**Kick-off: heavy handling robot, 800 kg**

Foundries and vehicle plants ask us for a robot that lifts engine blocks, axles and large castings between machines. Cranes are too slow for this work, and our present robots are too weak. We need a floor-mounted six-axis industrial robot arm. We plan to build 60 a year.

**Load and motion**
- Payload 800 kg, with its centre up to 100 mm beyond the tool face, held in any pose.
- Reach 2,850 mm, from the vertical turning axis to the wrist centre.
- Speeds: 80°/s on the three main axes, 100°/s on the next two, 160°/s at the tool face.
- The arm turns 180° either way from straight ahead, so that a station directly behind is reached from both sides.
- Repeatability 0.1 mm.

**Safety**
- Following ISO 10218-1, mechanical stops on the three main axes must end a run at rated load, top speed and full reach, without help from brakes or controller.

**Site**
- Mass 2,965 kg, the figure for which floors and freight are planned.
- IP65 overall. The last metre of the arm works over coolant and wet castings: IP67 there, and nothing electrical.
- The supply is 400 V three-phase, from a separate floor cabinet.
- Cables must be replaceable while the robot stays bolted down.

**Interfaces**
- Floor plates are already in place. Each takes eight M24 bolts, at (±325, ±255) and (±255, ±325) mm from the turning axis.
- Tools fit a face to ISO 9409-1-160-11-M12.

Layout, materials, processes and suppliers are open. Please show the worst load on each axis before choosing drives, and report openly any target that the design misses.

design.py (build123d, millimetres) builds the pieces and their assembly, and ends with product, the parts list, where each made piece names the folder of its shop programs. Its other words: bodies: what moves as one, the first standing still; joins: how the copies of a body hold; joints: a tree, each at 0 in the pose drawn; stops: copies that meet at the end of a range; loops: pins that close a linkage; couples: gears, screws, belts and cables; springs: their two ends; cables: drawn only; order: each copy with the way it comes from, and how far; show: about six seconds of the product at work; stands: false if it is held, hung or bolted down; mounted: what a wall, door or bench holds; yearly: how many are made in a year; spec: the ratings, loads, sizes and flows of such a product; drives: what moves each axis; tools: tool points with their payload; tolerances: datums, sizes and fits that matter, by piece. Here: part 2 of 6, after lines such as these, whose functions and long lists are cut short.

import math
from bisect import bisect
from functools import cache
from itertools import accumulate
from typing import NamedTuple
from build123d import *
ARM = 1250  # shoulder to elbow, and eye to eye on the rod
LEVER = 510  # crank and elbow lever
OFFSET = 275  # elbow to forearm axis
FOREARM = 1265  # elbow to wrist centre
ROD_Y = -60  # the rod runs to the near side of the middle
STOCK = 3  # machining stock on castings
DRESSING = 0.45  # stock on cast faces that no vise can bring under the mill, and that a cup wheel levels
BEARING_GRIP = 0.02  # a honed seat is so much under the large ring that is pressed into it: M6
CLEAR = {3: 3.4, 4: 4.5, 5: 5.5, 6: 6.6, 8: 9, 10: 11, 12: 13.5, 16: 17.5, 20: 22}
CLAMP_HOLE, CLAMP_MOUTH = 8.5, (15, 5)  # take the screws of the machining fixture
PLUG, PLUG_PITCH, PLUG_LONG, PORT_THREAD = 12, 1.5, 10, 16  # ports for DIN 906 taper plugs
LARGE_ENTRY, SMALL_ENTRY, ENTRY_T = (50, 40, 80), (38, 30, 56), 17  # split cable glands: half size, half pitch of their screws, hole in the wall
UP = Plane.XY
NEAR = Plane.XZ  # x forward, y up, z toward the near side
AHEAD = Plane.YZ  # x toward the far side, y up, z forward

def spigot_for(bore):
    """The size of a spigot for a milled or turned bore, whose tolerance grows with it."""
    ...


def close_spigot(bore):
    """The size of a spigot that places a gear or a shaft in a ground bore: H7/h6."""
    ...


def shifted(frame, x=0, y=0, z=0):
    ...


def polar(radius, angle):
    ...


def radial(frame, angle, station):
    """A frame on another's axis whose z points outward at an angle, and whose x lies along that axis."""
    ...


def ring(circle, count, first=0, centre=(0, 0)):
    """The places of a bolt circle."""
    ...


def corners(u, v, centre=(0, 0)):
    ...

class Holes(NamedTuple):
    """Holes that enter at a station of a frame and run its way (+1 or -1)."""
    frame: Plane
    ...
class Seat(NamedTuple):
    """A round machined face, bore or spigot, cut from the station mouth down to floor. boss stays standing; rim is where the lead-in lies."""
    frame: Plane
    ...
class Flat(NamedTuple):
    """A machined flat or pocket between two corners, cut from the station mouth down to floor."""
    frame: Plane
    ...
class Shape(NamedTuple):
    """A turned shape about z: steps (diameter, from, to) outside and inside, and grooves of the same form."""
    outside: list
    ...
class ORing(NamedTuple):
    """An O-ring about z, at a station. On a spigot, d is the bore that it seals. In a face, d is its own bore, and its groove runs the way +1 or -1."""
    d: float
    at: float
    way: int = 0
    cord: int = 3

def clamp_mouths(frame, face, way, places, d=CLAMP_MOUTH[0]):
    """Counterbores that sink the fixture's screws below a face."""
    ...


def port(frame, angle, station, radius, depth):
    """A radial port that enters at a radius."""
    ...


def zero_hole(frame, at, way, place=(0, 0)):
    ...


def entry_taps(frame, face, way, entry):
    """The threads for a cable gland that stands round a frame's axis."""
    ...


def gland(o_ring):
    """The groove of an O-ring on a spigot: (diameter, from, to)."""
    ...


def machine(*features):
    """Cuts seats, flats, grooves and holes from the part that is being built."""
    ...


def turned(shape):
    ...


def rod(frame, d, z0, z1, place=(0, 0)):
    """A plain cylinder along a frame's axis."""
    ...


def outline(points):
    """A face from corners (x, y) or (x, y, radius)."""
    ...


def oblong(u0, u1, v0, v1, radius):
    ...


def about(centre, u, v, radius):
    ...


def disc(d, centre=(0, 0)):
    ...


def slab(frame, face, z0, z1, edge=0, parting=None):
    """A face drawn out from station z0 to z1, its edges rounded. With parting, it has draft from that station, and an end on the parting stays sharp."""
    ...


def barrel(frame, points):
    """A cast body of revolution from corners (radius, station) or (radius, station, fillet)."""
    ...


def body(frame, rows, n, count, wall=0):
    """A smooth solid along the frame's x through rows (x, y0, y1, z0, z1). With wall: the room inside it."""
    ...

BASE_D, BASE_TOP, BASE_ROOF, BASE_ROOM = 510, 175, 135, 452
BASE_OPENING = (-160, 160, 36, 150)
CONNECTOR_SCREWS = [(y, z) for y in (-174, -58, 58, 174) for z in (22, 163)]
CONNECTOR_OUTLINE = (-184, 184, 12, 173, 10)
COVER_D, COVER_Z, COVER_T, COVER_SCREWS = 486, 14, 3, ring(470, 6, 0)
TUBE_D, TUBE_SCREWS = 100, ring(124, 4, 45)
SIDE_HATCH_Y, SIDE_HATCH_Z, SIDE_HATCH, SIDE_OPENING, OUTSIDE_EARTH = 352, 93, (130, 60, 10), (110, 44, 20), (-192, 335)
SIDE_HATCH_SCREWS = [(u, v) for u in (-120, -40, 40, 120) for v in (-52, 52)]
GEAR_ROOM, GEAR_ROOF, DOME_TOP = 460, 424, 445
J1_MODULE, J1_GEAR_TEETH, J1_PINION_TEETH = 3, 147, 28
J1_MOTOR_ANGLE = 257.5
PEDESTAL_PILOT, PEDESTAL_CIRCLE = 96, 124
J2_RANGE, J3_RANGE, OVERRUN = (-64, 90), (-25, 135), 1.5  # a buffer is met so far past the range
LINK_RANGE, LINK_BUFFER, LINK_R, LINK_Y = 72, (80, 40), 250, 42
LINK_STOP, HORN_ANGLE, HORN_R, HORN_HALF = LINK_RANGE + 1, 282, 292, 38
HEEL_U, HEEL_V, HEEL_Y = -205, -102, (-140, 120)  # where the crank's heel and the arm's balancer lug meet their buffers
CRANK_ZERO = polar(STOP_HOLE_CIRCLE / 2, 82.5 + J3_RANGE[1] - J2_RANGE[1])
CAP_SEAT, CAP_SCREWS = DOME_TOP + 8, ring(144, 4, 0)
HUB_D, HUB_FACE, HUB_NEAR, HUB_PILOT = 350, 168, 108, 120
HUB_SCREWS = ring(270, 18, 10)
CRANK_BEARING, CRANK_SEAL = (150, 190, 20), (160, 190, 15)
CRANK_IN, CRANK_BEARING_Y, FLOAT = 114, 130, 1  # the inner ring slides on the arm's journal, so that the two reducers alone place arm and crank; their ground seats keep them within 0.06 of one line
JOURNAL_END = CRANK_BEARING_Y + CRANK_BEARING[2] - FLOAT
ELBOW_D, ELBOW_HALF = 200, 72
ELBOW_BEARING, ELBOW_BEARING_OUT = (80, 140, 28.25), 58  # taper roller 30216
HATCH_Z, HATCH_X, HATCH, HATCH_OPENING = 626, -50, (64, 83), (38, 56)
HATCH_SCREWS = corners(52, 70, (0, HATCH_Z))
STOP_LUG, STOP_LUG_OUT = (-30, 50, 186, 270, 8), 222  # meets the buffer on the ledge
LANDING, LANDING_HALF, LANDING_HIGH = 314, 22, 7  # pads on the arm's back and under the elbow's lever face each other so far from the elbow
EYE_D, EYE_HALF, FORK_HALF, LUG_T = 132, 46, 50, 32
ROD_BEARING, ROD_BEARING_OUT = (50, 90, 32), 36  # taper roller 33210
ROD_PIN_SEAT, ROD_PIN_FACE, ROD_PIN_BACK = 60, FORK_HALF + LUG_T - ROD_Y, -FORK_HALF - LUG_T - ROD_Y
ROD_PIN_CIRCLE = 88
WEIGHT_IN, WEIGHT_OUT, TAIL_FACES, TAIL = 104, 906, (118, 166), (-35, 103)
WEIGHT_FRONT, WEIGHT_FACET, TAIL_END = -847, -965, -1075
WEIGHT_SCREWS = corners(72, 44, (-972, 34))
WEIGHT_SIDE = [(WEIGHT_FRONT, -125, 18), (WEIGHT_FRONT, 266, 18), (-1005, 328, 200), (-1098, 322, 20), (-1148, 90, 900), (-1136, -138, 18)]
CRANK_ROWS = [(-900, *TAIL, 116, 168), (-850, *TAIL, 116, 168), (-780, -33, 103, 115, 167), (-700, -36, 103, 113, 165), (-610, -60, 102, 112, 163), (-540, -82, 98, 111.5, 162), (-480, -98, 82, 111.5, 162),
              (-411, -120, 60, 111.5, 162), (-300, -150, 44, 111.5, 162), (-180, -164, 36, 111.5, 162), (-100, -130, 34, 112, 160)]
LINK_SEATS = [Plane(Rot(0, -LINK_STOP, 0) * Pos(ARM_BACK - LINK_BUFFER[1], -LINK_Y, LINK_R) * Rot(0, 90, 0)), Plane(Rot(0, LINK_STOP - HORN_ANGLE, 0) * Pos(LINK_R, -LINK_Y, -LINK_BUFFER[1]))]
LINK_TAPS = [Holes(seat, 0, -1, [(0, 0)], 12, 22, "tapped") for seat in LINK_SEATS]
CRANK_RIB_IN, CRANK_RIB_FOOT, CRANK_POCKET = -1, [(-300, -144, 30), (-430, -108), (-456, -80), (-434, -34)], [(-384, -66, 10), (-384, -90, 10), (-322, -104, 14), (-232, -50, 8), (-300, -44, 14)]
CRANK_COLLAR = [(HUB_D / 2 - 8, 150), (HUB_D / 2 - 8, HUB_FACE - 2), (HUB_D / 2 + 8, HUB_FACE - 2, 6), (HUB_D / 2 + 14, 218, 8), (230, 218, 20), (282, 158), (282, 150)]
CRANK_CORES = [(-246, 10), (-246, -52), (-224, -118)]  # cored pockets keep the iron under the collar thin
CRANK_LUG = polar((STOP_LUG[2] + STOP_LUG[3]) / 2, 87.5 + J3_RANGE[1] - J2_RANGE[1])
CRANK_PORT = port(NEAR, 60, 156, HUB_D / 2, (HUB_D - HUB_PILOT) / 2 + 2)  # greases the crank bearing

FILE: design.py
def pin_seat(centre, d, face, back):
    """The bore of one lug of a fork, from its outer face."""
    way = math.copysign(1, face - back)
    return Seat(NEAR, face + way * 5, back - way, d, [centre], rim=face)


CRANK_NEAR = [
    Seat(NEAR, HUB_FACE + 10, HUB_FACE, 346),
    Seat(NEAR, HUB_FACE + 10, JOURNAL_END - 4, HUB_PILOT, rim=HUB_FACE),
    Seat(NEAR, HUB_FACE + 10, ROD_PIN_FACE, 112, [(-LEVER, 0)]),
    pin_seat((-LEVER, 0), ROD_PIN_SEAT, ROD_PIN_FACE, ROD_PIN_FACE - LUG_T),
    Seat(NEAR, STOP_LUG_OUT + 10, STOP_LUG_OUT, 130, [CRANK_LUG]),
    Flat(NEAR, TAIL_FACES[1] + 10, TAIL_FACES[1], (TAIL_END - 20, TAIL[0] - 20), (WEIGHT_FRONT + 8, TAIL[1] + 20)),
]
CRANK_FAR = [
    Seat(NEAR, ROD_PIN_BACK - 10, ROD_PIN_BACK, 124, [(-LEVER, 0)]),
    pin_seat((-LEVER, 0), ROD_PIN_SEAT, ROD_PIN_BACK, ROD_PIN_BACK + LUG_T),
    Seat(NEAR, CRANK_IN - 10, CRANK_BEARING_Y + CRANK_BEARING[2], CRANK_BEARING[1] - BEARING_GRIP, rim=CRANK_IN),
    Seat(NEAR, CRANK_IN - 10, CRANK_BEARING_Y + CRANK_BEARING[2] + 3, CRANK_BEARING[1] - 12),
    Flat(NEAR, TAIL_FACES[0] - 10, TAIL_FACES[0], (TAIL_END - 20, TAIL[0] - 20), (WEIGHT_FRONT + 8, TAIL[1] + 20)),
]
CRANK_CLAMPS = clamp_mouths(NEAR, HUB_FACE, -1, HUB_SCREWS[::6], 20)
CRANK_HOLES = [
    Holes(NEAR, HUB_FACE, -1, HUB_SCREWS, 16, HUB_FACE - min(row[3] for row in CRANK_ROWS), "tapped through"),
    Holes(NEAR, TAIL_FACES[1], -1, WEIGHT_SCREWS, CLEAR[20], TAIL_FACES[1] - TAIL_FACES[0]),
    zero_hole(NEAR, STOP_LUG_OUT, -1, CRANK_ZERO),
    CRANK_PORT,
    *LINK_TAPS,
    *[Holes(NEAR, at, way, ring(ROD_PIN_CIRCLE, 6, 0, (-LEVER, 0)), 8, 17, "tapped") for at, way in ((ROD_PIN_FACE, -1), (ROD_PIN_BACK, 1))],
]


def crank_rib():
    """The outline of the box rib, from the upper buffer's seat round the hub's end to the lower one's and on to the fork."""
    on_seat = lambda seat, along, radius: (*tuple(NEAR.to_local_coords(seat.from_local_coords((along, 0, 0))))[:2], radius)
    upper, lower = LINK_SEATS
    return outline([on_seat(upper, -66, 80), on_seat(upper, 84, 6), on_seat(lower, -70, 6), on_seat(lower, 56, 10), *CRANK_RIB_FOOT])


@cache
def crank_casting():
    fork = outline([(-LEVER - 70, 70, 68), (-LEVER + 38, 70, 68), (-LEVER + 110, 10, 160), (-LEVER + 200, -4, 8), (-LEVER + 200, -40, 8), (-LEVER + 140, -64, 60), (-LEVER + 96, -114, 24), (-LEVER - 70, -82, 40)])
    gap = outline([(-LEVER - 120, 120), (-LEVER + 220, 120), (-LEVER + 220, -30), (-LEVER + 78, -30, 10), (-LEVER + 50, -72, 50), (-LEVER - 20, -72, 30), (-LEVER - 60, -130), (-LEVER - 120, -130)])
    foot = outline([(-188, -20, 6), (-300, -20), (-300, -110), (-262, -98), (-212, -84, 24), (-172, -140, 10), (-140, -142, 10), (-134, -126, 6), (-172, -76, 150)])
    collar = outline([(-100, 130), (-180, 170), (-226, 36, 60), (-330, 30), (-330, -130), (-190, -150), (-150, -160), (-90, -176), (-60, -140)])
    with BuildPart() as crank:
        add(body(NEAR, CRANK_ROWS, 6, 30))
        add(barrel(NEAR, [(0, HUB_FACE + STOCK), (HUB_D / 2 - 5, HUB_FACE + STOCK), (HUB_D / 2, HUB_FACE - 4, 4), (HUB_D / 2, CRANK_IN, 6), (0, CRANK_IN)]))
        add(rod(NEAR, CRANK_BEARING[1] - 2 * STOCK, 100, CRANK_BEARING_Y + CRANK_BEARING[2] - STOCK), mode=Mode.SUBTRACT)
        add(rod(NEAR, HUB_PILOT - 2 * STOCK, 100, HUB_FACE + 10), mode=Mode.SUBTRACT)
        add(slab(NEAR, oblong(TAIL_END, WEIGHT_FRONT - 10, TAIL[0] - 1, TAIL[1] + 1, 12), TAIL_FACES[0] - STOCK, TAIL_FACES[1] + STOCK))
        add(slab(NEAR, fork, ROD_PIN_BACK + 2, 150, 6) - slab(NEAR, gap, -ROD_Y - FORK_HALF, -ROD_Y + FORK_HALF))
        add(rod(NEAR, 114, ROD_PIN_BACK - STOCK, ROD_PIN_BACK + 10, (-LEVER, 0)))
        add([slab(NEAR, crank_rib(), CRANK_RIB_IN, 130, 3), slab(NEAR, foot, LINK_Y + HORN_HALF + 7, 130, 4)])
        add(slab(NEAR, outline(CRANK_POCKET), ROD_PIN_BACK - 20, CRANK_IN - 4, 8), mode=Mode.SUBTRACT)
        add(rod(NEAR, ROD_PIN_SEAT - 2 * STOCK, -40, 180, (-LEVER, 0)), mode=Mode.SUBTRACT)
        add(rod(NEAR, 112 - 2 * STOCK, ROD_PIN_FACE + STOCK, 180, (-LEVER, 0)), mode=Mode.SUBTRACT)
        # the lug that meets the buffer on the ledge, with its web, and the heel that meets the one on the front wall
        add(Rot(0, J2_RANGE[1] - J3_RANGE[1], 0) * slab(NEAR, oblong(*STOP_LUG), CRANK_IN + 1, STOP_LUG_OUT + STOCK, 4))
        add(slab(NEAR, outline([(-78, 136), (-160, 206), (-204, 164), (-232, 44, 70), (-330, 40), (-330, 10), (-140, 10)]), CRANK_IN + 1, 159, 4))
        heel = Rot(0, J2_RANGE[0] - J3_RANGE[0], 0)
        add(heel * slab(NEAR, outline([(HEEL_U + 50, HEEL_V, 6), (HEEL_U - 45, HEEL_V, 10), (-274, -6, 10), (-194, -6, 10)]), -HEEL_Y[0] - 41, -HEEL_Y[0] + 41, 4))
        add(heel * slab(NEAR, outline([(-110, HEEL_V + 6), (HEEL_U, HEEL_V + 6), (HEEL_U, 0), (-150, 0)]), CRANK_IN + 4, 156))
        add(barrel(NEAR, CRANK_COLLAR) & slab(NEAR, collar, 100, 230))
        add([slab(NEAR, disc(22, place), 96, 166, 6) for place in CRANK_CORES], mode=Mode.SUBTRACT)
    return crank.part


def make_crank():
    with BuildPart() as crank:
        add(crank_casting())
        machine(*CRANK_NEAR, *CRANK_FAR, CRANK_CLAMPS, *CRANK_HOLES)
    return crank.part


# The counterweight is one casting. It hangs from a crane by its lifting thread while the crank's tail is screwed into the pocket in its side.
# This foundry pours iron to walls of 60 and steel to 150, so it is of steel, with one cored slot that is open below
WEIGHT_SLOT, WEIGHT_SLOT_WIDE = (WEIGHT_IN + 115, WEIGHT_OUT - 105, -250, 215, 60), (-1012, -976)
WEIGHT_MIDDLE, WEIGHT_EYE = (WEIGHT_IN + WEIGHT_OUT) / 2, (-1036, 326)  # the thread stands on its crown
WEIGHT_POCKET, WEIGHT_PAD, WEIGHT_PAD_HIGH = (TAIL_END - 9, WEIGHT_FRONT + 30, TAIL[0] - 10, TAIL[1] + 10, 16), 52, 5  # the tail lies on four ground pads
WEIGHT_SEAT = Flat(NEAR, WEIGHT_IN, TAIL_FACES[1], (TAIL_END - 1, TAIL[0] - 4), (WEIGHT_FRONT, TAIL[1] + 4))
WEIGHT_HOLES = [Holes(NEAR, TAIL_FACES[1], 1, WEIGHT_SCREWS, 20, 47, "tapped"), Holes(UP, WEIGHT_EYE[1], -1, [(WEIGHT_EYE[0], -WEIGHT_MIDDLE)], 20, 35, "tapped")]


@cache
def weight_casting():
    facet = [(WEIGHT_FACET, -WEIGHT_OUT, 40), (WEIGHT_FRONT + 10, 56 - WEIGHT_OUT), (WEIGHT_FRONT + 10, 0), (-1200, 0), (-1200, -WEIGHT_OUT)]
    face, floor, r = TAIL_FACES[1] - DRESSING, TAIL_FACES[1] + WEIGHT_PAD_HIGH, WEIGHT_PAD / 2
    with BuildPart() as weight:
        add(slab(NEAR, outline(WEIGHT_SIDE), WEIGHT_IN, WEIGHT_OUT + 1, parting=WEIGHT_MIDDLE))
        add(slab(UP, outline(facet), -400, 400), mode=Mode.INTERSECT)
        for way in (1, -1):
            end = [side for side in weight.faces() if side.normal_at().Y * way > 0.8]
            fillet([edge for side in end for edge in side.edges() if sum(edge in other.edges() for other in end) == 1], 7)
        add(slab(NEAR, oblong(*WEIGHT_POCKET), WEIGHT_IN - 5, floor, parting=WEIGHT_IN - 5), mode=Mode.SUBTRACT)
        add(slab(AHEAD, oblong(*WEIGHT_SLOT).mirror(Plane.YZ), *WEIGHT_SLOT_WIDE, 15), mode=Mode.SUBTRACT)
        add([barrel(shifted(NEAR, u, 0, v), [(0, face), (r, face), (r + 2, floor + 1), (0, floor + 1)]) for u, v in WEIGHT_SCREWS])
    return weight.part


def make_counterweight():
    with BuildPart() as weight:
        add(weight_casting())
        machine(WEIGHT_SEAT, *WEIGHT_HOLES)
    return weight.part


# ================================================================ rod, about its lower eye
ROD_DEEP, ROD_HALF, ROD_BOW, ROD_BEND = 118, 28, 133, 294
ROD_EYES = [(0, 0), (0, ARM)]
ROD_SIDES = [[Seat(NEAR, side * (EYE_HALF + 10), side * EYE_HALF, EYE_D + 10, ROD_EYES), Seat(NEAR, side * (EYE_HALF + 10), side * (ROD_BEARING_OUT - ROD_BEARING[2]), ROD_BEARING[1], ROD_EYES, rim=side * EYE_HALF)] for side in (1, -1)]
ROD_CLAMPS = Holes(NEAR, ROD_HALF, -1, [(-77, 170), (-77, ARM - 170)], CLAMP_HOLE, 2 * ROD_HALF)  # for a dress pack's clamps; they also take the fixture's screws


@cache
def rod_casting():
    lean = math.atan2(ROD_BOW, ROD_BEND)
    half, knee = ROD_DEEP / 2, ROD_DEEP / 2 * math.tan(lean / 2)
    end = (half * math.cos(lean), half * math.sin(lean))
    back = [(-end[0], -end[1]), (-ROD_BOW - half, ROD_BEND - knee, 220)]
    front = [end, (half - ROD_BOW, ROD_BEND + knee, 140)]
    flipped = lambda points: [(p[0], ARM - p[1], *p[2:]) for p in points[::-1]]
    with BuildPart() as link:
        add(slab(NEAR, outline(back + flipped(back) + (front + flipped(front))[::-1]), -ROD_HALF, ROD_HALF, 10, 0))
        for eye in ROD_EYES:
            add(slab(NEAR, disc(EYE_D, eye), -EYE_HALF - STOCK, EYE_HALF + STOCK, parting=0))
            seat, land = ROD_BEARING[1] / 2 - STOCK, ROD_BEARING_OUT - ROD_BEARING[2] + STOCK
            add(barrel(shifted(NEAR, z=eye[1]), [(0, -60), (seat, -60), (seat, -land), (seat - 2, -land), (seat - 2, land), (seat, land), (seat, 60), (0, 60)]), mode=Mode.SUBTRACT)
    return link.part


def make_rod():
    with BuildPart() as link:
        add(rod_casting())
        machine(*ROD_SIDES[0], *ROD_SIDES[1], ROD_CLAMPS)
    return link.part


# ================================================================ elbow housing and forearm: stations along the forearm axis, from above the elbow
MOTOR_FACE, BOX_REAR, BOX_FLOOR, BOX_FRONT, BOX_WALL = -259, -239, -150, -128, 24
BOX_HALF = [(62, 200, 30), (197, 50, 30), (197, -114, 30)]
BOX = BOX_HALF + [(-y, z, r) for y, z, r in BOX_HALF[::-1]]
BOX_SCREWS = [(s * y, z) for s in (1, -1) for y, z in ((44, 187), (120, 116), (184, 22), (178, -98))]
BOX_DOWELS = [(-152, 80), (90, -102)]
# The wheels grow smaller toward the motors, so that each pinion is drawn out past the wheels behind it
WRIST_MODULE, WRIST_CENTRES, WHEEL_TEETH, CROSS_WHEEL_TEETH = 2.5, 115, {"J4": 62, "J5": 57, "J6": 52}, 52
PINION_TEETH = {axis: round(2 * WRIST_CENTRES / WRIST_MODULE) - teeth for axis, teeth in WHEEL_TEETH.items()}

WRIST_MOTOR_ANGLES = {"J4": 90, "J5": 192, "J6": -12}
FOREARM_D, FOREARM_BORE, COLLAR_D, COLLAR_PILOT = 216, 180, 258, 190
COLLAR_FACES, COLLAR_T, TUBE_FLANGE_T = (235, 560), 63, 15
COLLAR_SCREWS = ring(238, 16, 11.25)
SWELL_D, SWELL, J4_FACE, J4_BODY = 286, (772, 820), 880, 232
J4_CASE_SCREWS = ring(262, 16, 11.25)
PAD_D, PAD_TOP, PADS = 36, 118, (18, 115, 350, 668)  # tapped pads for dress packs
J4_BEARING, J4_REAR_BEARING, J4_SEAL = (60, 95, 18), (65, 100, 18), (70, 90, 10)  # 6012 and 6013
J4_SHOULDER = BOX_FLOOR + J4_REAR_BEARING[2]
J4_SEAL_AT = J4_SHOULDER + 1 + J4_SEAL[2]
RETAINER_D, RETAINER_T, RETAINER_SCREWS = 134, 4, ring(118, 4, 45)  # holds the rear bearing in its seat
FORK_IN, FORK_OUT, ELBOW_FACE, ELBOW_SEAT = 76, 106, 116, 90
ELBOW_AT, LEVER_AT = (0, -OFFSET), (-LEVER, -OFFSET)
ELBOW_SCREWS = ring(166, 6, 45)
LEVER_FRONT, LEVER_TOP, LEVER_UNDER = -104, -122, -253

HOUSING_REAR = [
    Flat(AHEAD, BOX_REAR - 10, BOX_REAR, (-240, BOX_HALF[2][1] - 3), (240, 240), 26),
    Seat(AHEAD, BOX_FLOOR - 10, BOX_FLOOR, RETAINER_D + 8),
    Seat(AHEAD, BOX_FLOOR - 10, J4_SHOULDER, J4_REAR_BEARING[1], rim=BOX_FLOOR),
    Seat(AHEAD, J4_SHOULDER - 5, J4_SEAL_AT, J4_SEAL[1], rim=J4_SHOULDER),
]
HOUSING_FRONT = [Seat(AHEAD, COLLAR_FACES[0] + 10, COLLAR_FACES[0], COLLAR_D + 10), Seat(AHEAD, COLLAR_FACES[0] + 10, COLLAR_FACES[0] - 12, COLLAR_PILOT, rim=COLLAR_FACES[0])]
HOUSING_NEAR, HOUSING_FAR = ([
    Seat(NEAR, way * (ELBOW_FACE + 10), way * ELBOW_FACE, ELBOW_D + 8, [ELBOW_AT]), pin_seat(ELBOW_AT, ELBOW_SEAT, way * ELBOW_FACE, way * FORK_IN),
    Seat(NEAR, face + way * 10, face, 140, [LEVER_AT]), pin_seat(LEVER_AT, ROD_PIN_SEAT, face, face - way * LUG_T)] for way, face in ((1, ROD_PIN_FACE), (-1, ROD_PIN_BACK)))
ELBOW_TAPS = [(u, v - OFFSET) for u, v in ELBOW_SCREWS]
HOUSING_CLAMPS = [Holes(AHEAD, BOX_REAR, 1, BOX_SCREWS, CLAMP_HOLE, BOX_FRONT - BOX_REAR), clamp_mouths(AHEAD, BOX_REAR, 1, BOX_SCREWS, 18), *[clamp_mouths(NEAR, side * ELBOW_FACE, -side, ELBOW_TAPS, 18) for side in (1, -1)]]
HOUSING_HOLES = [
    Holes(AHEAD, BOX_REAR, 1, BOX_SCREWS, 12, 30, "tapped"),
    Holes(AHEAD, BOX_REAR, 1, BOX_DOWELS, 8, 16, "reamed blind"),
    Holes(AHEAD, BOX_FLOOR, 1, RETAINER_SCREWS, 5, 10, "tapped"),
    Holes(AHEAD, COLLAR_FACES[0], -1, COLLAR_SCREWS, 10, 24, "tapped"),
    *[Holes(NEAR, side * ELBOW_FACE, -side, ELBOW_TAPS, 12, ELBOW_FACE - FORK_IN, "tapped through") for side in (1, -1)],
    *[Holes(NEAR, at, way, ring(ROD_PIN_CIRCLE, 6, 0, LEVER_AT), 8, 17, "tapped") for at, way in ((ROD_PIN_FACE, -1), (ROD_PIN_BACK, 1))],
    Holes(UP, PAD_TOP, -1, [(s, 0) for s in PADS[:2]], 10, 14, "tapped"),
]


def pad(station):
    return barrel(shifted(UP, station), [(0, FOREARM_D / 2 - 10), (PAD_D / 2 + 4, FOREARM_D / 2 - 10), (PAD_D / 2 - 2, PAD_TOP, 2), (0, PAD_TOP)])


@cache
def housing_casting():
    r, face = FOREARM_D / 2, COLLAR_FACES[0]
    cheek = outline([(BOX_FRONT - 10, 0), (152, 0), (150, -165, 60), (76, -OFFSET - 90, 84), (-50, -OFFSET - 106, 76), (BOX_FRONT - 10, -238, 40)])
    lever = outline([(LEVER_FRONT, -90, 10), (BOX_REAR + 8, -90, 10), (BOX_REAR + 8, LEVER_TOP, 8), (-372, LEVER_TOP, 160), (-LEVER - 32, -OFFSET + 55), (-LEVER + 26, -OFFSET - 58), (-318, LEVER_UNDER - 8, 30), (-295, LEVER_UNDER, 60), (LEVER_FRONT, LEVER_UNDER, 24)])
    slot = outline([(-150, LEVER_TOP - 24, 12), (-366, LEVER_TOP - 24, 136), (-LEVER + 52, -OFFSET + 76), (-LEVER + 10, -OFFSET + 120), (-LEVER - 90, -OFFSET + 120), (-LEVER - 90, -380), (-150, -380)])
    with BuildPart() as housing:
        add(slab(NEAR, lever, ROD_PIN_BACK + 3, ROD_PIN_FACE - 3, 7))
        add(slab(UP, outline([(LEVER_FRONT - 90, -ROD_PIN_FACE), (LEVER_FRONT - 60, 2.9 - ROD_PIN_FACE, 60), (LEVER_FRONT + 4, 2 - FORK_OUT), (LEVER_FRONT + 4, -ROD_PIN_FACE)]), -OFFSET, 0), mode=Mode.SUBTRACT)  # blends into the cheek
        add(slab(NEAR, oblong(-LANDING - LANDING_HALF, LANDING_HALF - LANDING, LEVER_UNDER - 3 * LANDING_HIGH, LEVER_UNDER + 20, 6), ROD_PIN_BACK + 6, ROD_PIN_FACE - 6, 3))
        add(slab(NEAR, disc(EYE_D, LEVER_AT), ROD_PIN_BACK - STOCK, ROD_PIN_FACE + STOCK, 8))
        add(slab(NEAR, slot, -ROD_Y - FORK_HALF, -ROD_Y + FORK_HALF), mode=Mode.SUBTRACT)
        for side in (1, -1):
            add(slab(NEAR, cheek, *sorted((side * FORK_IN, side * FORK_OUT)), 6))
            add(rod(NEAR, ELBOW_D, side * (FORK_IN + 8), side * (ELBOW_FACE + STOCK), ELBOW_AT))
        add(slab(AHEAD, oblong(-FORK_IN - 12, FORK_IN + 12, -222, -90, 10), BOX_FLOOR + 4, BOX_FRONT + 6, 5))  # web between the cheeks
        add(barrel(AHEAD, [(0, BOX_FRONT - 10), (r + 12, BOX_FRONT - 10), (r, BOX_FRONT + 6, 14), (r, face - COLLAR_T - 2, 12), (COLLAR_D / 2, face - COLLAR_T + 18, 8), (COLLAR_D / 2, face + STOCK), (0, face + STOCK)]))
        box = slab(AHEAD, outline(BOX), BOX_REAR - STOCK, BOX_FRONT)
        add(box.fillet(12, box.faces().sort_by(Axis.X)[-1].edges()))
        add(slab(NEAR, outline([(BOX_FRONT - 14, 90), (-58, 90), (BOX_FRONT - 14, 174)]), -14, 14, 6))  # gusset
        add([pad(s) for s in PADS[:2]])
        add(box_room(), mode=Mode.SUBTRACT)
        add(rod(AHEAD, RETAINER_D + 2, BOX_FLOOR - STOCK, BOX_FLOOR + 10))
        seat, seal = J4_REAR_BEARING[1] / 2 - STOCK, J4_SEAL[1] / 2 - STOCK
        add(barrel(AHEAD, [(0, BOX_FLOOR - 10), (seat, BOX_FLOOR - 10), (seat, J4_SHOULDER - STOCK), (seal, J4_SHOULDER - STOCK), (seal, J4_SEAL_AT - STOCK), (seal - 3, J4_SEAL_AT - STOCK), (seal - 3, J4_SEAL_AT + 7),
                           (seal + 14, J4_SEAL_AT + 7), (seal + 22, BOX_FRONT + 4), (FOREARM_BORE / 2, BOX_FRONT + 4, 12), (FOREARM_BORE / 2, face + 10), (0, face + 10)]), mode=Mode.SUBTRACT)
        add([rod(NEAR, ELBOW_SEAT - 2 * STOCK, -130, 130, ELBOW_AT), rod(NEAR, ROD_PIN_SEAT - 2 * STOCK, ROD_PIN_BACK - 10, ROD_PIN_FACE + 10, LEVER_AT)], mode=Mode.SUBTRACT)
    return housing.part


def box_room():
    with BuildSketch() as room:
        add(outline([(y, z) for y, z, _ in BOX]))
        offset(amount=-BOX_WALL, kind=Kind.INTERSECTION)
        fillet(room.vertices(), 40)
    return slab(AHEAD, room.face(), BOX_REAR - 20, BOX_FLOOR + 2, 4)


def make_elbow_housing():
    with BuildPart() as housing:
        add(housing_casting())
        machine(*HOUSING_REAR, *HOUSING_FRONT, *HOUSING_NEAR, *HOUSING_FAR, *HOUSING_CLAMPS, *HOUSING_HOLES)
    return housing.part


# The two forearm tubes are built about z, with x toward the far side and y up.
class Tube(NamedTuple):
    rear: float
    front: float
    d: float  # at the front end
    cone: tuple  # where it swells to d
    bore: float  # the register in the front end
    deep: float
    screws: list
    pad: float
    web: Seat = None  # the seat of a bearing in a wall across it
    holes: list = []


FOREARM_TUBE = Tube(COLLAR_FACES[0], COLLAR_FACES[1], COLLAR_D, (COLLAR_FACES[1] - COLLAR_T - 2, COLLAR_FACES[1] - COLLAR_T + 18), COLLAR_PILOT, 12, COLLAR_SCREWS, PADS[2])
J4_FRONT_BEARING = 658
J4_INLET = port(UP, 0, 730, FOREARM_D / 2, (FOREARM_D - FOREARM_BORE) / 2 + 1)
FOREARM_NOSE = Tube(COLLAR_FACES[1], J4_FACE, SWELL_D, SWELL, J4_BODY, 68, J4_CASE_SCREWS, PADS[3], Seat(UP, J4_FRONT_BEARING + 30, J4_FRONT_BEARING, J4_BEARING[1] - BEARING_GRIP, rim=J4_FRONT_BEARING + J4_BEARING[2]),
                    [J4_INLET, zero_hole(radial(UP, 90, 845), SWELL_D / 2, -1)])
TUBE_PILOT = 10


def collar_ring(tube):
    return ORing(COLLAR_PILOT, tube.rear - 5)


def tube_holes(tube):
    return [Holes(UP, tube.rear, 1, COLLAR_SCREWS, CLEAR[10], TUBE_FLANGE_T), Holes(UP, tube.front, -1, tube.screws, 10, 24, "tapped"), Holes(NEAR, -PAD_TOP, 1, [(0, tube.pad)], 10, 14, "tapped"), *tube.holes]


def tube_cuts(tube):
    """What the lathe takes off: pilot with its groove, flange and its back at the rear, face and register at the front."""
    back = tube.rear + TUBE_FLANGE_T
    return [Seat(UP, tube.rear - 30, tube.rear - TUBE_PILOT, COLLAR_D), Seat(UP, tube.rear - 30, tube.rear, COLLAR_D + 20, boss=spigot_for(COLLAR_PILOT), rim=tube.rear - TUBE_PILOT), collar_ring(tube),
            Seat(UP, tube.rear - 1, back + 10, COLLAR_D + 20, boss=COLLAR_D), Seat(UP, back + 12, back, COLLAR_D + 20, boss=FOREARM_D + 2),
            Seat(UP, tube.front + 20, tube.front, tube.d + 10), Seat(UP, tube.front + 20, tube.front - tube.deep, tube.bore, rim=tube.front), *filter(None, [tube.web])]


def tube_skin(tube):
    r, rear, lean = FOREARM_D / 2, tube.rear, 5
    pilot, rim, back = COLLAR_PILOT / 2 + STOCK, COLLAR_D / 2 + STOCK, tube.rear + TUBE_FLANGE_T + STOCK
    with BuildPart() as skin:
        add(barrel(UP, [(0, rear - TUBE_PILOT - STOCK), (pilot, rear - TUBE_PILOT - STOCK), (pilot, rear - STOCK), (rim, rear - STOCK), (rim, back), (r, back + lean, 3), (r, tube.cone[0], 12), (tube.d / 2, tube.cone[1], 8), (tube.d / 2, tube.front + STOCK), (0, tube.front + STOCK)]))
        add(AHEAD.location.inverse() * pad(tube.pad))
    return skin.part


def tube_room(tube):
    r, wide = FOREARM_BORE / 2 - 2, max(tube.bore / 2 - STOCK - 2, FOREARM_BORE / 2)
    web = []
    if tube.web:
        back, floor, rim, seat = tube.web.floor - 6, tube.web.floor + STOCK, tube.web.rim, tube.web.d / 2 - STOCK
        web = [(r + 2, back + 6, 5), (seat + 14, back), (seat - 2, back), (seat - 2, floor), (seat, floor), (seat, rim), (seat + 14, rim), (r + 2, rim - 6, 5)]
    swell = min(tube.cone[1] + 4, tube.front - tube.deep - 2)
    return barrel(UP, [(0, tube.rear - 60), (r - 4, tube.rear - 60), (r - 4, tube.rear + 20), (r + 2, tube.rear + 40), *web, (r + 2, tube.cone[0] + 10), (wide + 0.5, swell), (wide + 0.5, tube.front + 50), (0, tube.front + 50)])


def make_forearm_tube(tube):
    with BuildPart() as part:
        add(tube_skin(tube))
        add(tube_room(tube), mode=Mode.SUBTRACT)
        machine(*tube_cuts(tube), *tube_holes(tube))
    return part.part


# ================================================================ wrist, about the wrist centre
J4_OUTPUT = 948  # station of the J4 carrier's face
WRIST_REAR = J4_OUTPUT - FOREARM
WRIST_FLANGE_D, WRIST_FLANGE_T, NECK_D = 220, 59, 138
J4_PILOT, J4_CARRIER_SCREWS = 140, ring(168, 18, 0)
CARTRIDGE_D, CARTRIDGE_SEAT, CARTRIDGE_SCREWS = 96, 22, ring(116, 4, 45)
HUB_DRUM_D, DRUM_NEAR, DRUM_FAR = 174, 78, 72
J5_PILOT, J5_CARRIER_SCREWS = 100, ring(144, 18, 0)
BIG_MITRE, SMALL_MITRE = (3, 30, 70), (2.5, 20, 42)  # module, teeth, mounting distance
CROSS_BEARING, CROSS_OUT = (20, 42, 12), 134  # 6004
CASE_FACE, CASE_BEARING, CASE_BEARING_Y = 109, (80, 100, 10), 122
WRIST_D, RING_IN, RING_OUT, J5_BODY = 290, 80, 118, 224
J5_CASE_SCREWS = ring(260, 12, 0)
CROSS_X, CROSS_SPIGOT = WRIST_MODULE * CROSS_WHEEL_TEETH, 54
NOSE_D, NOSE_FACE, J6_PILOT = 212, 163, 64
J6_CASE_SCREWS = ring(192, 12, 15)[1:-1]
CASE_SCREWS = [(x, z) for x in (112, 146) for z in (-44, 44)]
J5_RANGE = 122

WRIST_BACK = [
    Seat(AHEAD, WRIST_REAR - 10, WRIST_REAR, WRIST_FLANGE_D + 10),
    Seat(AHEAD, WRIST_REAR - 10, WRIST_REAR + CARTRIDGE_SEAT, J4_PILOT, rim=WRIST_REAR),
    Seat(AHEAD, WRIST_REAR + 10, WRIST_REAR + 66, CARTRIDGE_D, rim=WRIST_REAR + CARTRIDGE_SEAT),
]
WRIST_NEAR = [
    Seat(NEAR, DRUM_NEAR + 10, DRUM_NEAR, HUB_DRUM_D + 10),
    Seat(NEAR, DRUM_NEAR + 10, DRUM_NEAR - 16, J5_PILOT, rim=DRUM_NEAR),
    Seat(NEAR, 10 - SMALL_MITRE[2], -SMALL_MITRE[2], 56),
    Seat(NEAR, 10 - SMALL_MITRE[2], -SMALL_MITRE[2] - CROSS_BEARING[2], CROSS_BEARING[1], rim=-SMALL_MITRE[2]),
]
WRIST_FAR = [
    Seat(NEAR, -CROSS_OUT - 10, -CROSS_OUT + 1, 100),
    Seat(NEAR, -CROSS_OUT - 10, -WRIST_FLANGE_D / 2 - 1, 124, boss=CASE_BEARING[0], rim=1 - CROSS_OUT),  # the wheel that grinds it stays clear of the flange
    Seat(NEAR, -CROSS_OUT - 10, 3 - CASE_FACE, 124, boss=CASE_BEARING[0] + 1),
    Seat(NEAR, -CROSS_OUT - 10, CROSS_BEARING[2] - CROSS_OUT, CROSS_BEARING[1], rim=1 - CROSS_OUT),
]
J5_OUTLET = port(NEAR, -90, 0, HUB_DRUM_D / 2, 36)
WRIST_HOLES = [
    Holes(AHEAD, WRIST_REAR, 1, J4_CARRIER_SCREWS, 12, 26, "tapped"),
    zero_hole(radial(AHEAD, 90, WRIST_REAR + 40), WRIST_FLANGE_D / 2, -1),
    J5_OUTLET,
    Holes(AHEAD, WRIST_REAR + CARTRIDGE_SEAT, 1, CARTRIDGE_SCREWS, 6, 14, "tapped"),
    Holes(NEAR, DRUM_NEAR, -1, J5_CARRIER_SCREWS, 12, 21, "tapped"),
]


@cache
def wrist_casting():
    r, front = NECK_D / 2, WRIST_REAR + WRIST_FLANGE_T
    with BuildPart() as wrist:
        add(barrel(AHEAD, [(0, WRIST_REAR - STOCK), (WRIST_FLANGE_D / 2, WRIST_REAR - STOCK), (WRIST_FLANGE_D / 2, front, 4), (82, front + 2, 6), (r, front + 24, 20), (r - 2, -200, 30), (r + 1, -180, 30), (r - 1, -160, 30), (r - 1, -20), (0, -20)]))
        add(barrel(NEAR, [(0, DRUM_NEAR + STOCK), (HUB_DRUM_D / 2 - 2, DRUM_NEAR + STOCK), (HUB_DRUM_D / 2, 0), (HUB_DRUM_D / 2 - 2, -DRUM_FAR, 5), (52, -DRUM_FAR, 8), (49, 0 - CASE_FACE), (CASE_BEARING[0] / 2 + STOCK + 1, -CASE_FACE), (CASE_BEARING[0] / 2 + STOCK, -CROSS_OUT - 2), (0, -CROSS_OUT - 2)]))
        seat = CROSS_BEARING[1] / 2 - STOCK
        add(barrel(NEAR, [(0, DRUM_NEAR + 10), (J5_PILOT / 2 - STOCK, DRUM_NEAR + 10), (J5_PILOT / 2 - STOCK, DRUM_NEAR - 11), (52, DRUM_NEAR - 16), (52, -55, 4), (30, -55), (26, STOCK - SMALL_MITRE[2]), (seat, STOCK - SMALL_MITRE[2]), (seat, -CROSS_OUT - 10), (0, -CROSS_OUT - 10)]), mode=Mode.SUBTRACT)
        bore = CARTRIDGE_D / 2
        add(barrel(AHEAD, [(0, WRIST_REAR - 10), (J4_PILOT / 2 - STOCK, WRIST_REAR - 10), (J4_PILOT / 2 - STOCK, WRIST_REAR + CARTRIDGE_SEAT - STOCK), (bore - STOCK, WRIST_REAR + CARTRIDGE_SEAT - STOCK), (bore - STOCK, WRIST_REAR + 58), (bore + 2, WRIST_REAR + 64), (bore + 2, -38), (bore - 8, -28), (0, -28)]), mode=Mode.SUBTRACT)
    return wrist.part


def make_wrist_housing():
    with BuildPart() as wrist:
        add(wrist_casting())
        machine(*WRIST_BACK, *WRIST_NEAR, *WRIST_FAR, *WRIST_HOLES)
    return wrist.part


TILT_NEAR = [Seat(NEAR, RING_OUT + 10, RING_OUT, WRIST_D + 4), Seat(NEAR, RING_OUT + 10, RING_IN - 1, J5_BODY, rim=RING_OUT)]
TILT_FAR = [Flat(NEAR, -CASE_FACE - 10, -CASE_FACE, (80, -80), (NOSE_FACE + 20, 80))]
TILT_FRONT = [Seat(AHEAD, NOSE_FACE + 10, NOSE_FACE, 264), Seat(AHEAD, NOSE_FACE + 10, CROSS_X - 10, J6_PILOT, rim=NOSE_FACE)]
RING_CLAMPS = J5_CASE_SCREWS[3:10:2]
TILT_CLAMPS = [Holes(NEAR, RING_OUT, -1, RING_CLAMPS, CLAMP_HOLE, RING_OUT - RING_IN), clamp_mouths(NEAR, RING_OUT, -1, RING_CLAMPS)]
TILT_BORE = Holes(NEAR, -CASE_FACE, 1, [(CROSS_X, 0)], CROSS_SPIGOT, CASE_FACE + 12, "reamed blind")
J6_OUTLET = port(AHEAD, -60, 148, NOSE_D / 2, (NOSE_D - J6_PILOT) / 2 + 1)
TILT_HOLES = [
    J6_OUTLET,
    zero_hole(UP, NOSE_D / 2 - 2, -1, (148, -98)),
    Holes(NEAR, RING_OUT, -1, J5_CASE_SCREWS[2:-1], 10, RING_OUT - RING_IN, "tapped through"),
    Holes(NEAR, RING_OUT, -1, J5_CASE_SCREWS[:2] + J5_CASE_SCREWS[-1:], 10, 29, "tapped"),
    Holes(NEAR, -CASE_FACE, 1, CASE_SCREWS, 10, 20, "tapped"),
    Holes(AHEAD, NOSE_FACE, -1, J6_CASE_SCREWS, 10, 23, "tapped"),
]


@cache
def tilt_casting():
    front = NOSE_FACE + STOCK
    with BuildSketch() as cheek:
        Circle(WRIST_D / 2)
        add(oblong(0, front - 1, -NOSE_D / 2 + 2, NOSE_D / 2 - 2, 8))
        fillet(cheek.vertices().filter_by_position(Axis.X, 90, 110), 40)
    with BuildPart() as tilt:
        add(slab(NEAR, cheek.face(), RING_IN, RING_OUT - 2, 4))
        add(rod(NEAR, WRIST_D - 2, RING_OUT - 10, RING_OUT + STOCK))
        add(rod(AHEAD, NOSE_D, 70, front))
        add(slab(NEAR, oblong(98, front - 0.5, -58, 58, 12), -CASE_FACE - STOCK, -70))
        add(rod(NEAR, 2 * (HUB_DRUM_D / 2 + 5), -CASE_FACE - 10, RING_IN + 1), mode=Mode.SUBTRACT)
        add(rod(NEAR, J5_BODY - 2 * STOCK, RING_IN - 3, RING_OUT + 10), mode=Mode.SUBTRACT)
        for side in (1, -1):  # the neck swings into these hollows
            neck = Plane(origin=(0, 0, 0), z_dir=(math.cos(math.radians(180 - J5_RANGE)), 0, side * math.sin(math.radians(180 - J5_RANGE))))
            add(rod(neck, NECK_D + 8, 40, 260), mode=Mode.SUBTRACT)
        add([rod(AHEAD, J6_PILOT - 2 * STOCK, CROSS_X - 7, front + 5), rod(NEAR, CROSS_SPIGOT - 2 * STOCK, -CASE_FACE - 10, 8, (CROSS_X, 0))], mode=Mode.SUBTRACT)
    return tilt.part


def make_tilt_body():
    with BuildPart() as tilt:
        add(tilt_casting())
        machine(*TILT_NEAR, *TILT_FAR, *TILT_FRONT, TILT_BORE, *TILT_CLAMPS, *TILT_HOLES)
    return tilt.part


# ================================================================ keys, clips, gear teeth and splines
class Key(NamedTuple):
    """A DIN 6885 key on the +x side of a shaft of diameter d, its middle at a station."""
    d: float
    at: float
    wide: float
    long: float


KEY_SIZES = {6: (6, 3.5, 2.8), 8: (7, 4, 3.3), 10: (8, 5, 3.3), 12: (8, 5, 3.3)}  # width: height, depth in shaft, depth in hub
CLIP_SIZES = {20: (1.2, 19, 1.3, 2.6), 40: (1.75, 37.5, 1.85, 4.4), 45: (1.75, 42.5, 1.85, 4.7), 65: (2.5, 62, 2.65, 6.3)}  # DIN 471, shaft: thickness, groove, its width, the clip's back
BACKLASH, PRESSURE_ANGLE = 0.16, 20  # the shop grinds no teeth, so they keep the backlash that hardening asks for


def key_floor(key):
    return key.d / 2 - KEY_SIZES[key.wide][1]


def key_place(key):
    """Puts a key, drawn along x and standing on z = 0, into its seat."""
    return Location(Plane(origin=(key_floor(key), 0, key.at), x_dir=(0, 0, 1), z_dir=(1, 0, 0)))


def make_key(wide, long, high=None):
    with BuildPart() as key:
        with BuildSketch():
            SlotOverall(long, wide)
        extrude(amount=high or KEY_SIZES[wide][0])
    return key.part


def key_seat(key):
    return key_place(key) * make_key(key.wide, key.long, key.d)


def keyway_top(key):
    return key.d / 2 + KEY_SIZES[key.wide][2]


def keyway(key, z0, z1):
    return Pos(0, -key.wide / 2, z0) * Solid.make_box(keyway_top(key), key.wide, z1 - z0)


def clip_groove(d, face, way):
    """The groove of a circlip that lies against the station face, on the side way."""
    return (CLIP_SIZES[d][1], *sorted((face, face + way * CLIP_SIZES[d][2])))


def keyed(shape, seats=(), ways=()):
    """A turned piece with key seats, and keyways (key, from, to)."""
    with BuildPart() as part:
        add(turned(shape))
        for cutter in [key_seat(key) for key in seats] + [keyway(*way) for way in ways]:
            add(cutter, mode=Mode.SUBTRACT)
    return part.part


def flank(module, teeth, backlash):
    """(radius, angle from the tooth's middle) up an involute flank."""
    alpha, pitch = math.radians(PRESSURE_ANGLE), module * teeth / 2
    base = pitch * math.cos(alpha)
    involute = lambda r: math.tan(math.acos(base / r)) - math.acos(base / r)
    low = math.hypot(base, pitch * math.sin(alpha) - module / math.sin(alpha))
    half = (math.pi * module / 2 - backlash / 2) / (2 * pitch) + involute(pitch)
    return [(r, math.degrees(half - involute(r))) for r in (low + (pitch + module - low) * t for t in (0, 0.12, 0.4, 0.7, 1))]


def tooth_gaps(module, teeth, z0, z1):
    """What the hob takes from a blank. A tooth stands on +x."""
    step, root = 360 / teeth, module * (teeth / 2 - 1.25)
    side = [(root + high * module, step / 2 - math.degrees(wide * module / root)) for high, wide in ((0, 0.22), (0.09, 0.39))] + flank(module, teeth, BACKLASH)
    edges = []
    for k in range(teeth):
        rise, fall, following = ([Vector(*polar(r, (k + turn) * step + way * a)) for r, a in side] for turn, way in ((0, -1), (0, 1), (1, -1)))
        edges += [Edge.make_spline(rise), Edge.make_line(rise[-1], fall[-1]), Edge.make_spline(fall[::-1]), Edge.make_three_point_arc(fall[0], polar(root, (k + 0.5) * step), following[0])]
    return Pos(0, 0, z0) * Solid.extrude(Face(Wire.make_circle(root + 4 * module), [Wire(edges)]), (0, 0, z1 - z0))


def gear(shape, module, teeth, span, *ways):
    with BuildPart() as part:
        add(keyed(shape, ways=ways))
        add(tooth_gaps(module, teeth, span[0] - 0.5, span[1] + 0.5), mode=Mode.SUBTRACT)
    return part.part


class Spline(NamedTuple):
    """Involute splines of module 1 between two stations. A relief at the inner end lets the hob run out."""
    teeth: int
    low: float
    high: float


SPLINE_RELIEF, SPLINE_PLAY = 14, 0.04


def spline_tip(teeth):
    return teeth + 1.6


def spline_bore(teeth):
    return teeth - 1


def relief(spline, way):
    """The groove beside a spline, on the side way."""
    end = spline.high if way > 0 else spline.low
    return (spline.teeth - 2.7, *sorted((end, end + way * SPLINE_RELIEF)))


def broach_outline(teeth):
    side = flank(1, teeth, -SPLINE_PLAY)[::2]
    return [polar(r, k * 360 / teeth + way * a) for k in range(teeth) for way in (-1, 1) for r, a in side[::-way]]


def splined(blank, spline, inside=False):
    with BuildPart() as part:
        add(blank)
        low, high = spline.low - 0.5, spline.high + 0.5
        add(slab(UP, outline(broach_outline(spline.teeth)), low, high) if inside else tooth_gaps(1, spline.teeth, low, high), mode=Mode.SUBTRACT)
    return part.part


def meshing(toward, wheel_teeth, pinion_teeth, wheel_turn=0):
    """How far a pinion is turned so that it meshes with a wheel from which it lies at the angle toward."""
    return toward + 180 - (0.5 - (toward - wheel_turn) * wheel_teeth / 360) * 360 / pinion_teeth


def tip(module, teeth):
    return module * (teeth + 2)


def plate(face, thickness, holes=()):
    """A flat cut piece standing on z = 0; holes are (diameter, places) or faces."""
    with BuildPart() as part:
        with BuildSketch():
            add(face)
            for hole in holes:
                add([disc(hole[0], place) for place in hole[1]] if isinstance(hole, tuple) else hole, mode=Mode.SUBTRACT)
        extrude(amount=thickness)
    return part.part


def drilled(blank, *features):
    with BuildPart() as part:
        add(blank)
        machine(*features)
    return part.part


# ================================================================ covers, gaskets, shims, cable glands and board
GASKET_T, GASKET_SQUEEZED = 2, 1.7
CONNECTOR_T, HATCH_T, LID_T, MOTOR_PLATE_T = 4, 6, 6, 20
CONNECTORS = {"power": (-84, 56), "signal": (-84, 130)}
CONNECTOR_CUT, CONNECTOR_FIXING = (54, 17.5), (65, 16)  # half sizes of the cut-out and screws of a size 24B housing, EN 175301-801
CONNECTOR_FLANGE, INSERT_BACK = 5, 24
CONNECTOR_TAPS = Holes(UP, CONNECTOR_T, -1, [place for at in CONNECTORS.values() for place in corners(*CONNECTOR_FIXING, at)], 4, CONNECTOR_T, "tapped through")
EARTH_AT, EARTH_BAR, EARTH_WAYS = (-4, 93), (12, 110), [9 * k - 31.5 for k in range(8)]  # the earth bar's middle, its square and length, and its terminals
EARTH_STUDS = [(EARTH_AT[0], EARTH_AT[1] + v) for v in (-47, 47)]
BOARD, BOARD_T, BOARD_AT, STANDOFF = (120, 76), 1.6, (80, 93), 10
BATTERY_LID, BATTERY_OPENING = (74, 52, 6), (62, 40, 3)  # half sizes and radius
BATTERY_SCREWS = [(BOARD_AT[0] + u, BOARD_AT[1] + v) for u in (-68, 0, 68) for v in (-46, 46)]
BATTERY_TAPS = Holes(UP, CONNECTOR_T, -1, BATTERY_SCREWS, 4, CONNECTOR_T, "tapped through")
BOARD_HOLES, BOARD_RADIUS, BOARD_SOCKET = corners(54, 32), 3, (-52, 0)
CELL_X, CELL_ROWS, CELL_PEGS = -8, (20, 0, -20), ((2.75, 6), (49.25, -6))  # Keystone 2460 holders
CASE_R, CASE_ROOM, CASE_FLOOR, CASE_TOP = 85, 71, 135, 164
LID_SCREWS = [polar(78, a) for a in (90, 150, 210, 270)] + [(CROSS_X + u, v) for u, v in (polar(78, a) for a in (90, 30, -30, -90))]
CAN_D, CAN_BORE, CAN_REAR, CAN_FLOOR, CAN_FRONT = 285, 257, -304, 305, 330
CAN_SCREWS = ring(271, 8, 22.5)
BREATHER_PORT = Holes(UP, 0, 1, [(80, 0)], PLUG, LID_T, "port")
ROD_CAP_D, ELBOW_CAP_D, ROD_CAP_SCREWS = 108, ELBOW_D - 4, ring(ROD_PIN_CIRCLE, 6)
ROD_TIES, ELBOW_TIES = ring(26, 3, 30), ring(52, 4)
SHIM = 1  # chosen at assembly, so that pin and cap preload the taper bearings by 0.05

# Each axis has a power and an encoder cable. Split glands, which close round the finished harness, grip them in the base, above J1, into and out of the lower arm, and beside the wrist motors.
CABLE_SIZES = {"J1": (14, 8), "J2": (20, 8), "J3": (20, 8), "J4": (11, 8), "J5": (11, 8), "J6": (11, 8)}
TUBE_SLOTS = {"J1": [(-27, -9), (-27, 10)], "J2": [(22, 13), (12, 30)], "J3": [(22, -13), (12, -30)], "J4": [(2, 0), (-13, 0)], "J5": [(-2, 17), (-16, 24)], "J6": [(-2, -17), (-16, -24)]}
BUNDLE_SLOTS = {axis: [(u, 8), (u, -8)] for axis, u in (("J5", -16), ("J6", 0), ("J4", 16))}
BRACKET_T, BRACKET_EYE, BRACKET_SCREWS = 6, (250, -110), [(186, -22), (186, -66)]
BRACKET = [(176, -8, 4), (204, -8, 20), (296, -64, 12), (296, -156, 12), (204, -156, 12), (204, -96, 10), (176, -80, 4)]
BRACKET_TAPS = Holes(UP, 0, 1, corners(SMALL_ENTRY[1], SMALL_ENTRY[1], BRACKET_EYE), 6, BRACKET_T, "tapped through")


def stadium(radius):
    with BuildSketch() as face:
        SlotCenterPoint((CROSS_X / 2, 0), (0, 0), 2 * radius)
    return face.face()


def make_entry(entry, slots):
    """A cable gland's frame with its inserts, as one piece"""
    half, pitch, _ = entry
    return plate(about((0, 0), half, half, 8), ENTRY_T, [(CLEAR[6], corners(pitch, pitch)), *((d, [place]) for axis, places in slots.items() for d, place in zip(CABLE_SIZES[axis], places))])


def cut_pieces():
    """Outline, thickness and holes of each piece that is cut from sheet."""
    board_holes = [(BOARD_AT[0] + u, BOARD_AT[1] + v) for u, v in BOARD_HOLES]
    hatch, hatch_screws = oblong(-HATCH[0], HATCH[0], -HATCH[1], HATCH[1], 14), [(y, z - HATCH_Z) for y, z in HATCH_SCREWS]
    sockets, battery_lid, battery_opening = [about(at, *CONNECTOR_CUT, 3) for at in CONNECTORS.values()], about(BOARD_AT, *BATTERY_LID), about(BOARD_AT, *BATTERY_OPENING)
    return {
        "base_cover": (disc(COVER_D), COVER_T, [(CLEAR[6], COVER_SCREWS)]),
        "base_gasket": (disc(COVER_D), GASKET_T, [(CLEAR[6], COVER_SCREWS), (BASE_ROOM, [(0, 0)])]),
        "connector_plate": (oblong(*CONNECTOR_OUTLINE), CONNECTOR_T, [(CLEAR[6], CONNECTOR_SCREWS), (CLEAR[6], EARTH_STUDS), battery_opening, *sockets]),
        "battery_lid": (battery_lid, CONNECTOR_T, [(CLEAR[4], BATTERY_SCREWS), (CLEAR[3], board_holes)]),
        "battery_gasket": (battery_lid, GASKET_T, [(CLEAR[4], BATTERY_SCREWS), battery_opening]),
        "connector_gasket": (oblong(*CONNECTOR_OUTLINE), GASKET_T, [(CLEAR[6], CONNECTOR_SCREWS), oblong(*BASE_OPENING, 16)]),
        "hatch_cover": (about((0, 0), *SIDE_HATCH), CONNECTOR_T, [(CLEAR[6], SIDE_HATCH_SCREWS)]),
        "hatch_gasket": (about((0, 0), *SIDE_HATCH), GASKET_T, [(CLEAR[6], SIDE_HATCH_SCREWS), about((0, 0), *SIDE_OPENING)]),
        "service_cover": (hatch, HATCH_T, [(CLEAR[6], hatch_screws)]),
        "service_gasket": (hatch, GASKET_T, [(CLEAR[6], hatch_screws), oblong(-HATCH_OPENING[0], HATCH_OPENING[0], -HATCH_OPENING[1], HATCH_OPENING[1], 24)]),
        "gear_case_lid": (stadium(CASE_R), LID_T, [(CLEAR[6], LID_SCREWS)]),
        "gear_case_gasket": (stadium(CASE_R), GASKET_T, [(CLEAR[6], LID_SCREWS), stadium(CASE_ROOM)]),
        "balancer_lid": (disc(CAN_D), LID_T, [(CLEAR[6], CAN_SCREWS)]),
        "rod_shim": (disc(ROD_BEARING[0] - 3), SHIM, [(CLEAR[10], ROD_TIES)]),
        "elbow_shim": (disc(ELBOW_BEARING[0] - 3), SHIM, [(CLEAR[12], ELBOW_TIES)]),
        "bearing_retainer": (disc(RETAINER_D), RETAINER_T, [(CLEAR[5], RETAINER_SCREWS), (J4_REAR_BEARING[1] - 8, [(0, 0)])]),
        "cable_bracket": (outline(BRACKET), BRACKET_T, [(CLEAR[8], BRACKET_SCREWS), (SMALL_ENTRY[2], [BRACKET_EYE])]),
    }


def make_cut_piece(name):
    return plate(*cut_pieces()[name])


def make_connector_plate():
    return drilled(make_cut_piece("connector_plate"), BATTERY_TAPS, CONNECTOR_TAPS)


def make_cable_bracket():
    return drilled(make_cut_piece("cable_bracket"), BRACKET_TAPS)


def make_balancer_lid():
    return drilled(make_cut_piece("balancer_lid"), BREATHER_PORT)


def make_encoder_board():
    return plate(oblong(-BOARD[0] / 2, BOARD[0] / 2, -BOARD[1] / 2, BOARD[1] / 2, BOARD_RADIUS), BOARD_T, [(3.2, BOARD_HOLES), (2.65, [(CELL_X + u, y + v) for y in CELL_ROWS for u, v in CELL_PEGS])])


# ================================================================ J1: cable tube, gears, pedestal, stops
TUBE_TOP, TUBE_BORE, TUBE_RING = 460, 88, ORing(TUBE_D + 0.8, 190)

CABLE_TUBE = Shape([(140, BASE_ROOF - 10, BASE_ROOF), (spigot_for(TUBE_D), BASE_ROOF, TUBE_TOP)], [(TUBE_BORE, BASE_ROOF - 10, TUBE_TOP)], [gland(TUBE_RING)], 1.5)
CABLE_TUBE_HOLES = Holes(UP, BASE_ROOF - 10, 1, TUBE_SCREWS, CLEAR[6], 10)
CAP_FLANGE, CAP_TOP = CAP_SEAT + 8, TUBE_TOP + 19
CABLE_CAP = Shape([(160, CAP_SEAT, CAP_FLANGE), (130, CAP_FLANGE, CAP_TOP)], [(TUBE_D + 6, CAP_SEAT, TUBE_TOP + 3), (LARGE_ENTRY[2], TUBE_TOP + 3, CAP_TOP)], edge=1)
CABLE_CAP_HOLES = [Holes(UP, CAP_FLANGE, -1, CAP_SCREWS, CLEAR[6], CAP_FLANGE - CAP_SEAT), entry_taps(UP, CAP_TOP, -1, LARGE_ENTRY)]
J1_TEETH_Z, J1_GEAR_BORE, J1_GEAR_SCREWS = (386, 416), 130, ring(164, 8, 22.5)
J1_GEAR_WEB = (J1_TEETH_Z[0] + 1, J1_TEETH_Z[1] - 10)
J1_GEAR_WINDOWS, J1_GEAR_WINDOW = ring(304, 6, 0), 76
J1_GEAR_CLAMPS = Holes(UP, J1_TEETH_Z[1], -1, ring(330, 6, 30), CLAMP_HOLE, J1_TEETH_Z[1] - J1_TEETH_Z[0])
J1_GEAR_OVER = [Seat(UP, J1_TEETH_Z[1] + 2, J1_GEAR_WEB[1], 196), Seat(UP, J1_TEETH_Z[1] + 2, J1_TEETH_Z[0] - 0.5, J1_GEAR_BORE, rim=J1_GEAR_WEB[1])]
J1_GEAR_UNDER = [Seat(UP, J1_TEETH_Z[0] - 2, J1_GEAR_WEB[0], 196)]
J1_GEAR_HOLES = Holes(UP, J1_GEAR_WEB[1], -1, J1_GEAR_SCREWS, CLEAR[8], J1_GEAR_WEB[1] - J1_GEAR_WEB[0])
PEDESTAL_TOP, PEDESTAL_FOOT, PEDESTAL_HALF = 655, 12, (101, 91)  # the crank passes its side
PEDESTAL_RING = ORing(PEDESTAL_PILOT, DOME_TOP - 4.5, cord=2)
J1_STEADY, J1_STEADY_Z = (55, 80, 13), 436  # 6911; the pinion floats in it, so that the motor's shaft alone places it
J1_KEY, J1_SHAFT_END = Key(35, 612, 10, 50), 576
J1_PINION = Shape([(tip(J1_MODULE, J1_PINION_TEETH), *J1_TEETH_Z), (62, J1_TEETH_Z[1], J1_STEADY_Z - FLOAT), (J1_STEADY[0], J1_STEADY_Z - FLOAT, J1_STEADY_Z + 16), (52, J1_STEADY_Z + 16, 645)],
                  [(20, J1_TEETH_Z[0], 440), (CLEAR[12], 440, J1_SHAFT_END), (J1_KEY.d, J1_SHAFT_END, 645)])
J1_KEYWAY = (J1_KEY, 584, 645)
PEDESTAL_HOLES = [Holes(UP, PEDESTAL_TOP, -1, ring(200, 4, 45), 12, 22, "tapped"), Holes(UP, DOME_TOP, 1, ring(PEDESTAL_CIRCLE, 6, J1_MOTOR_ANGLE + 30), CLEAR[8], PEDESTAL_FOOT)]
PEDESTAL_CUTS = [
    Seat(UP, J1_STEADY_Z - 20, J1_STEADY_Z, 170), Seat(UP, J1_STEADY_Z - 20, DOME_TOP, 170, boss=close_spigot(PEDESTAL_PILOT), rim=J1_STEADY_Z), Seat(UP, DOME_TOP - 1, DOME_TOP + 22, 170, boss=144),
    Seat(UP, DOME_TOP + 22, DOME_TOP + PEDESTAL_FOOT, 170, boss=104), Seat(UP, J1_STEADY_Z - 20, J1_STEADY_Z + J1_STEADY[2], J1_STEADY[1] - BEARING_GRIP, rim=J1_STEADY_Z),
    Seat(UP, PEDESTAL_TOP + 10, PEDESTAL_TOP, 296), Seat(UP, PEDESTAL_TOP + 10, PEDESTAL_TOP - 8, 114.3, rim=PEDESTAL_TOP)]


def make_cable_tube():
    return drilled(turned(CABLE_TUBE), CABLE_TUBE_HOLES)


def make_cable_cap():
    return drilled(turned(CABLE_CAP), *CABLE_CAP_HOLES)


def j1_gear_blank(over=0):
    return Pos(0, 0, J1_TEETH_Z[0]) * plate(disc(tip(J1_MODULE, J1_GEAR_TEETH) + 2 * over), J1_TEETH_Z[1] - J1_TEETH_Z[0], [(J1_GEAR_BORE - 2 * STOCK, [(0, 0)]), (J1_GEAR_WINDOW, J1_GEAR_WINDOWS)])


def make_j1_gear():
    with BuildPart() as wheel:
        add(j1_gear_blank())
        machine(*J1_GEAR_OVER, *J1_GEAR_UNDER, J1_GEAR_CLAMPS, J1_GEAR_HOLES)
        add(tooth_gaps(J1_MODULE, J1_GEAR_TEETH, J1_TEETH_Z[0] - 1, J1_TEETH_Z[1] + 1), mode=Mode.SUBTRACT)
    return wheel.part


def make_j1_pinion():
    return gear(J1_PINION, J1_MODULE, J1_PINION_TEETH, J1_TEETH_Z, J1_KEYWAY)
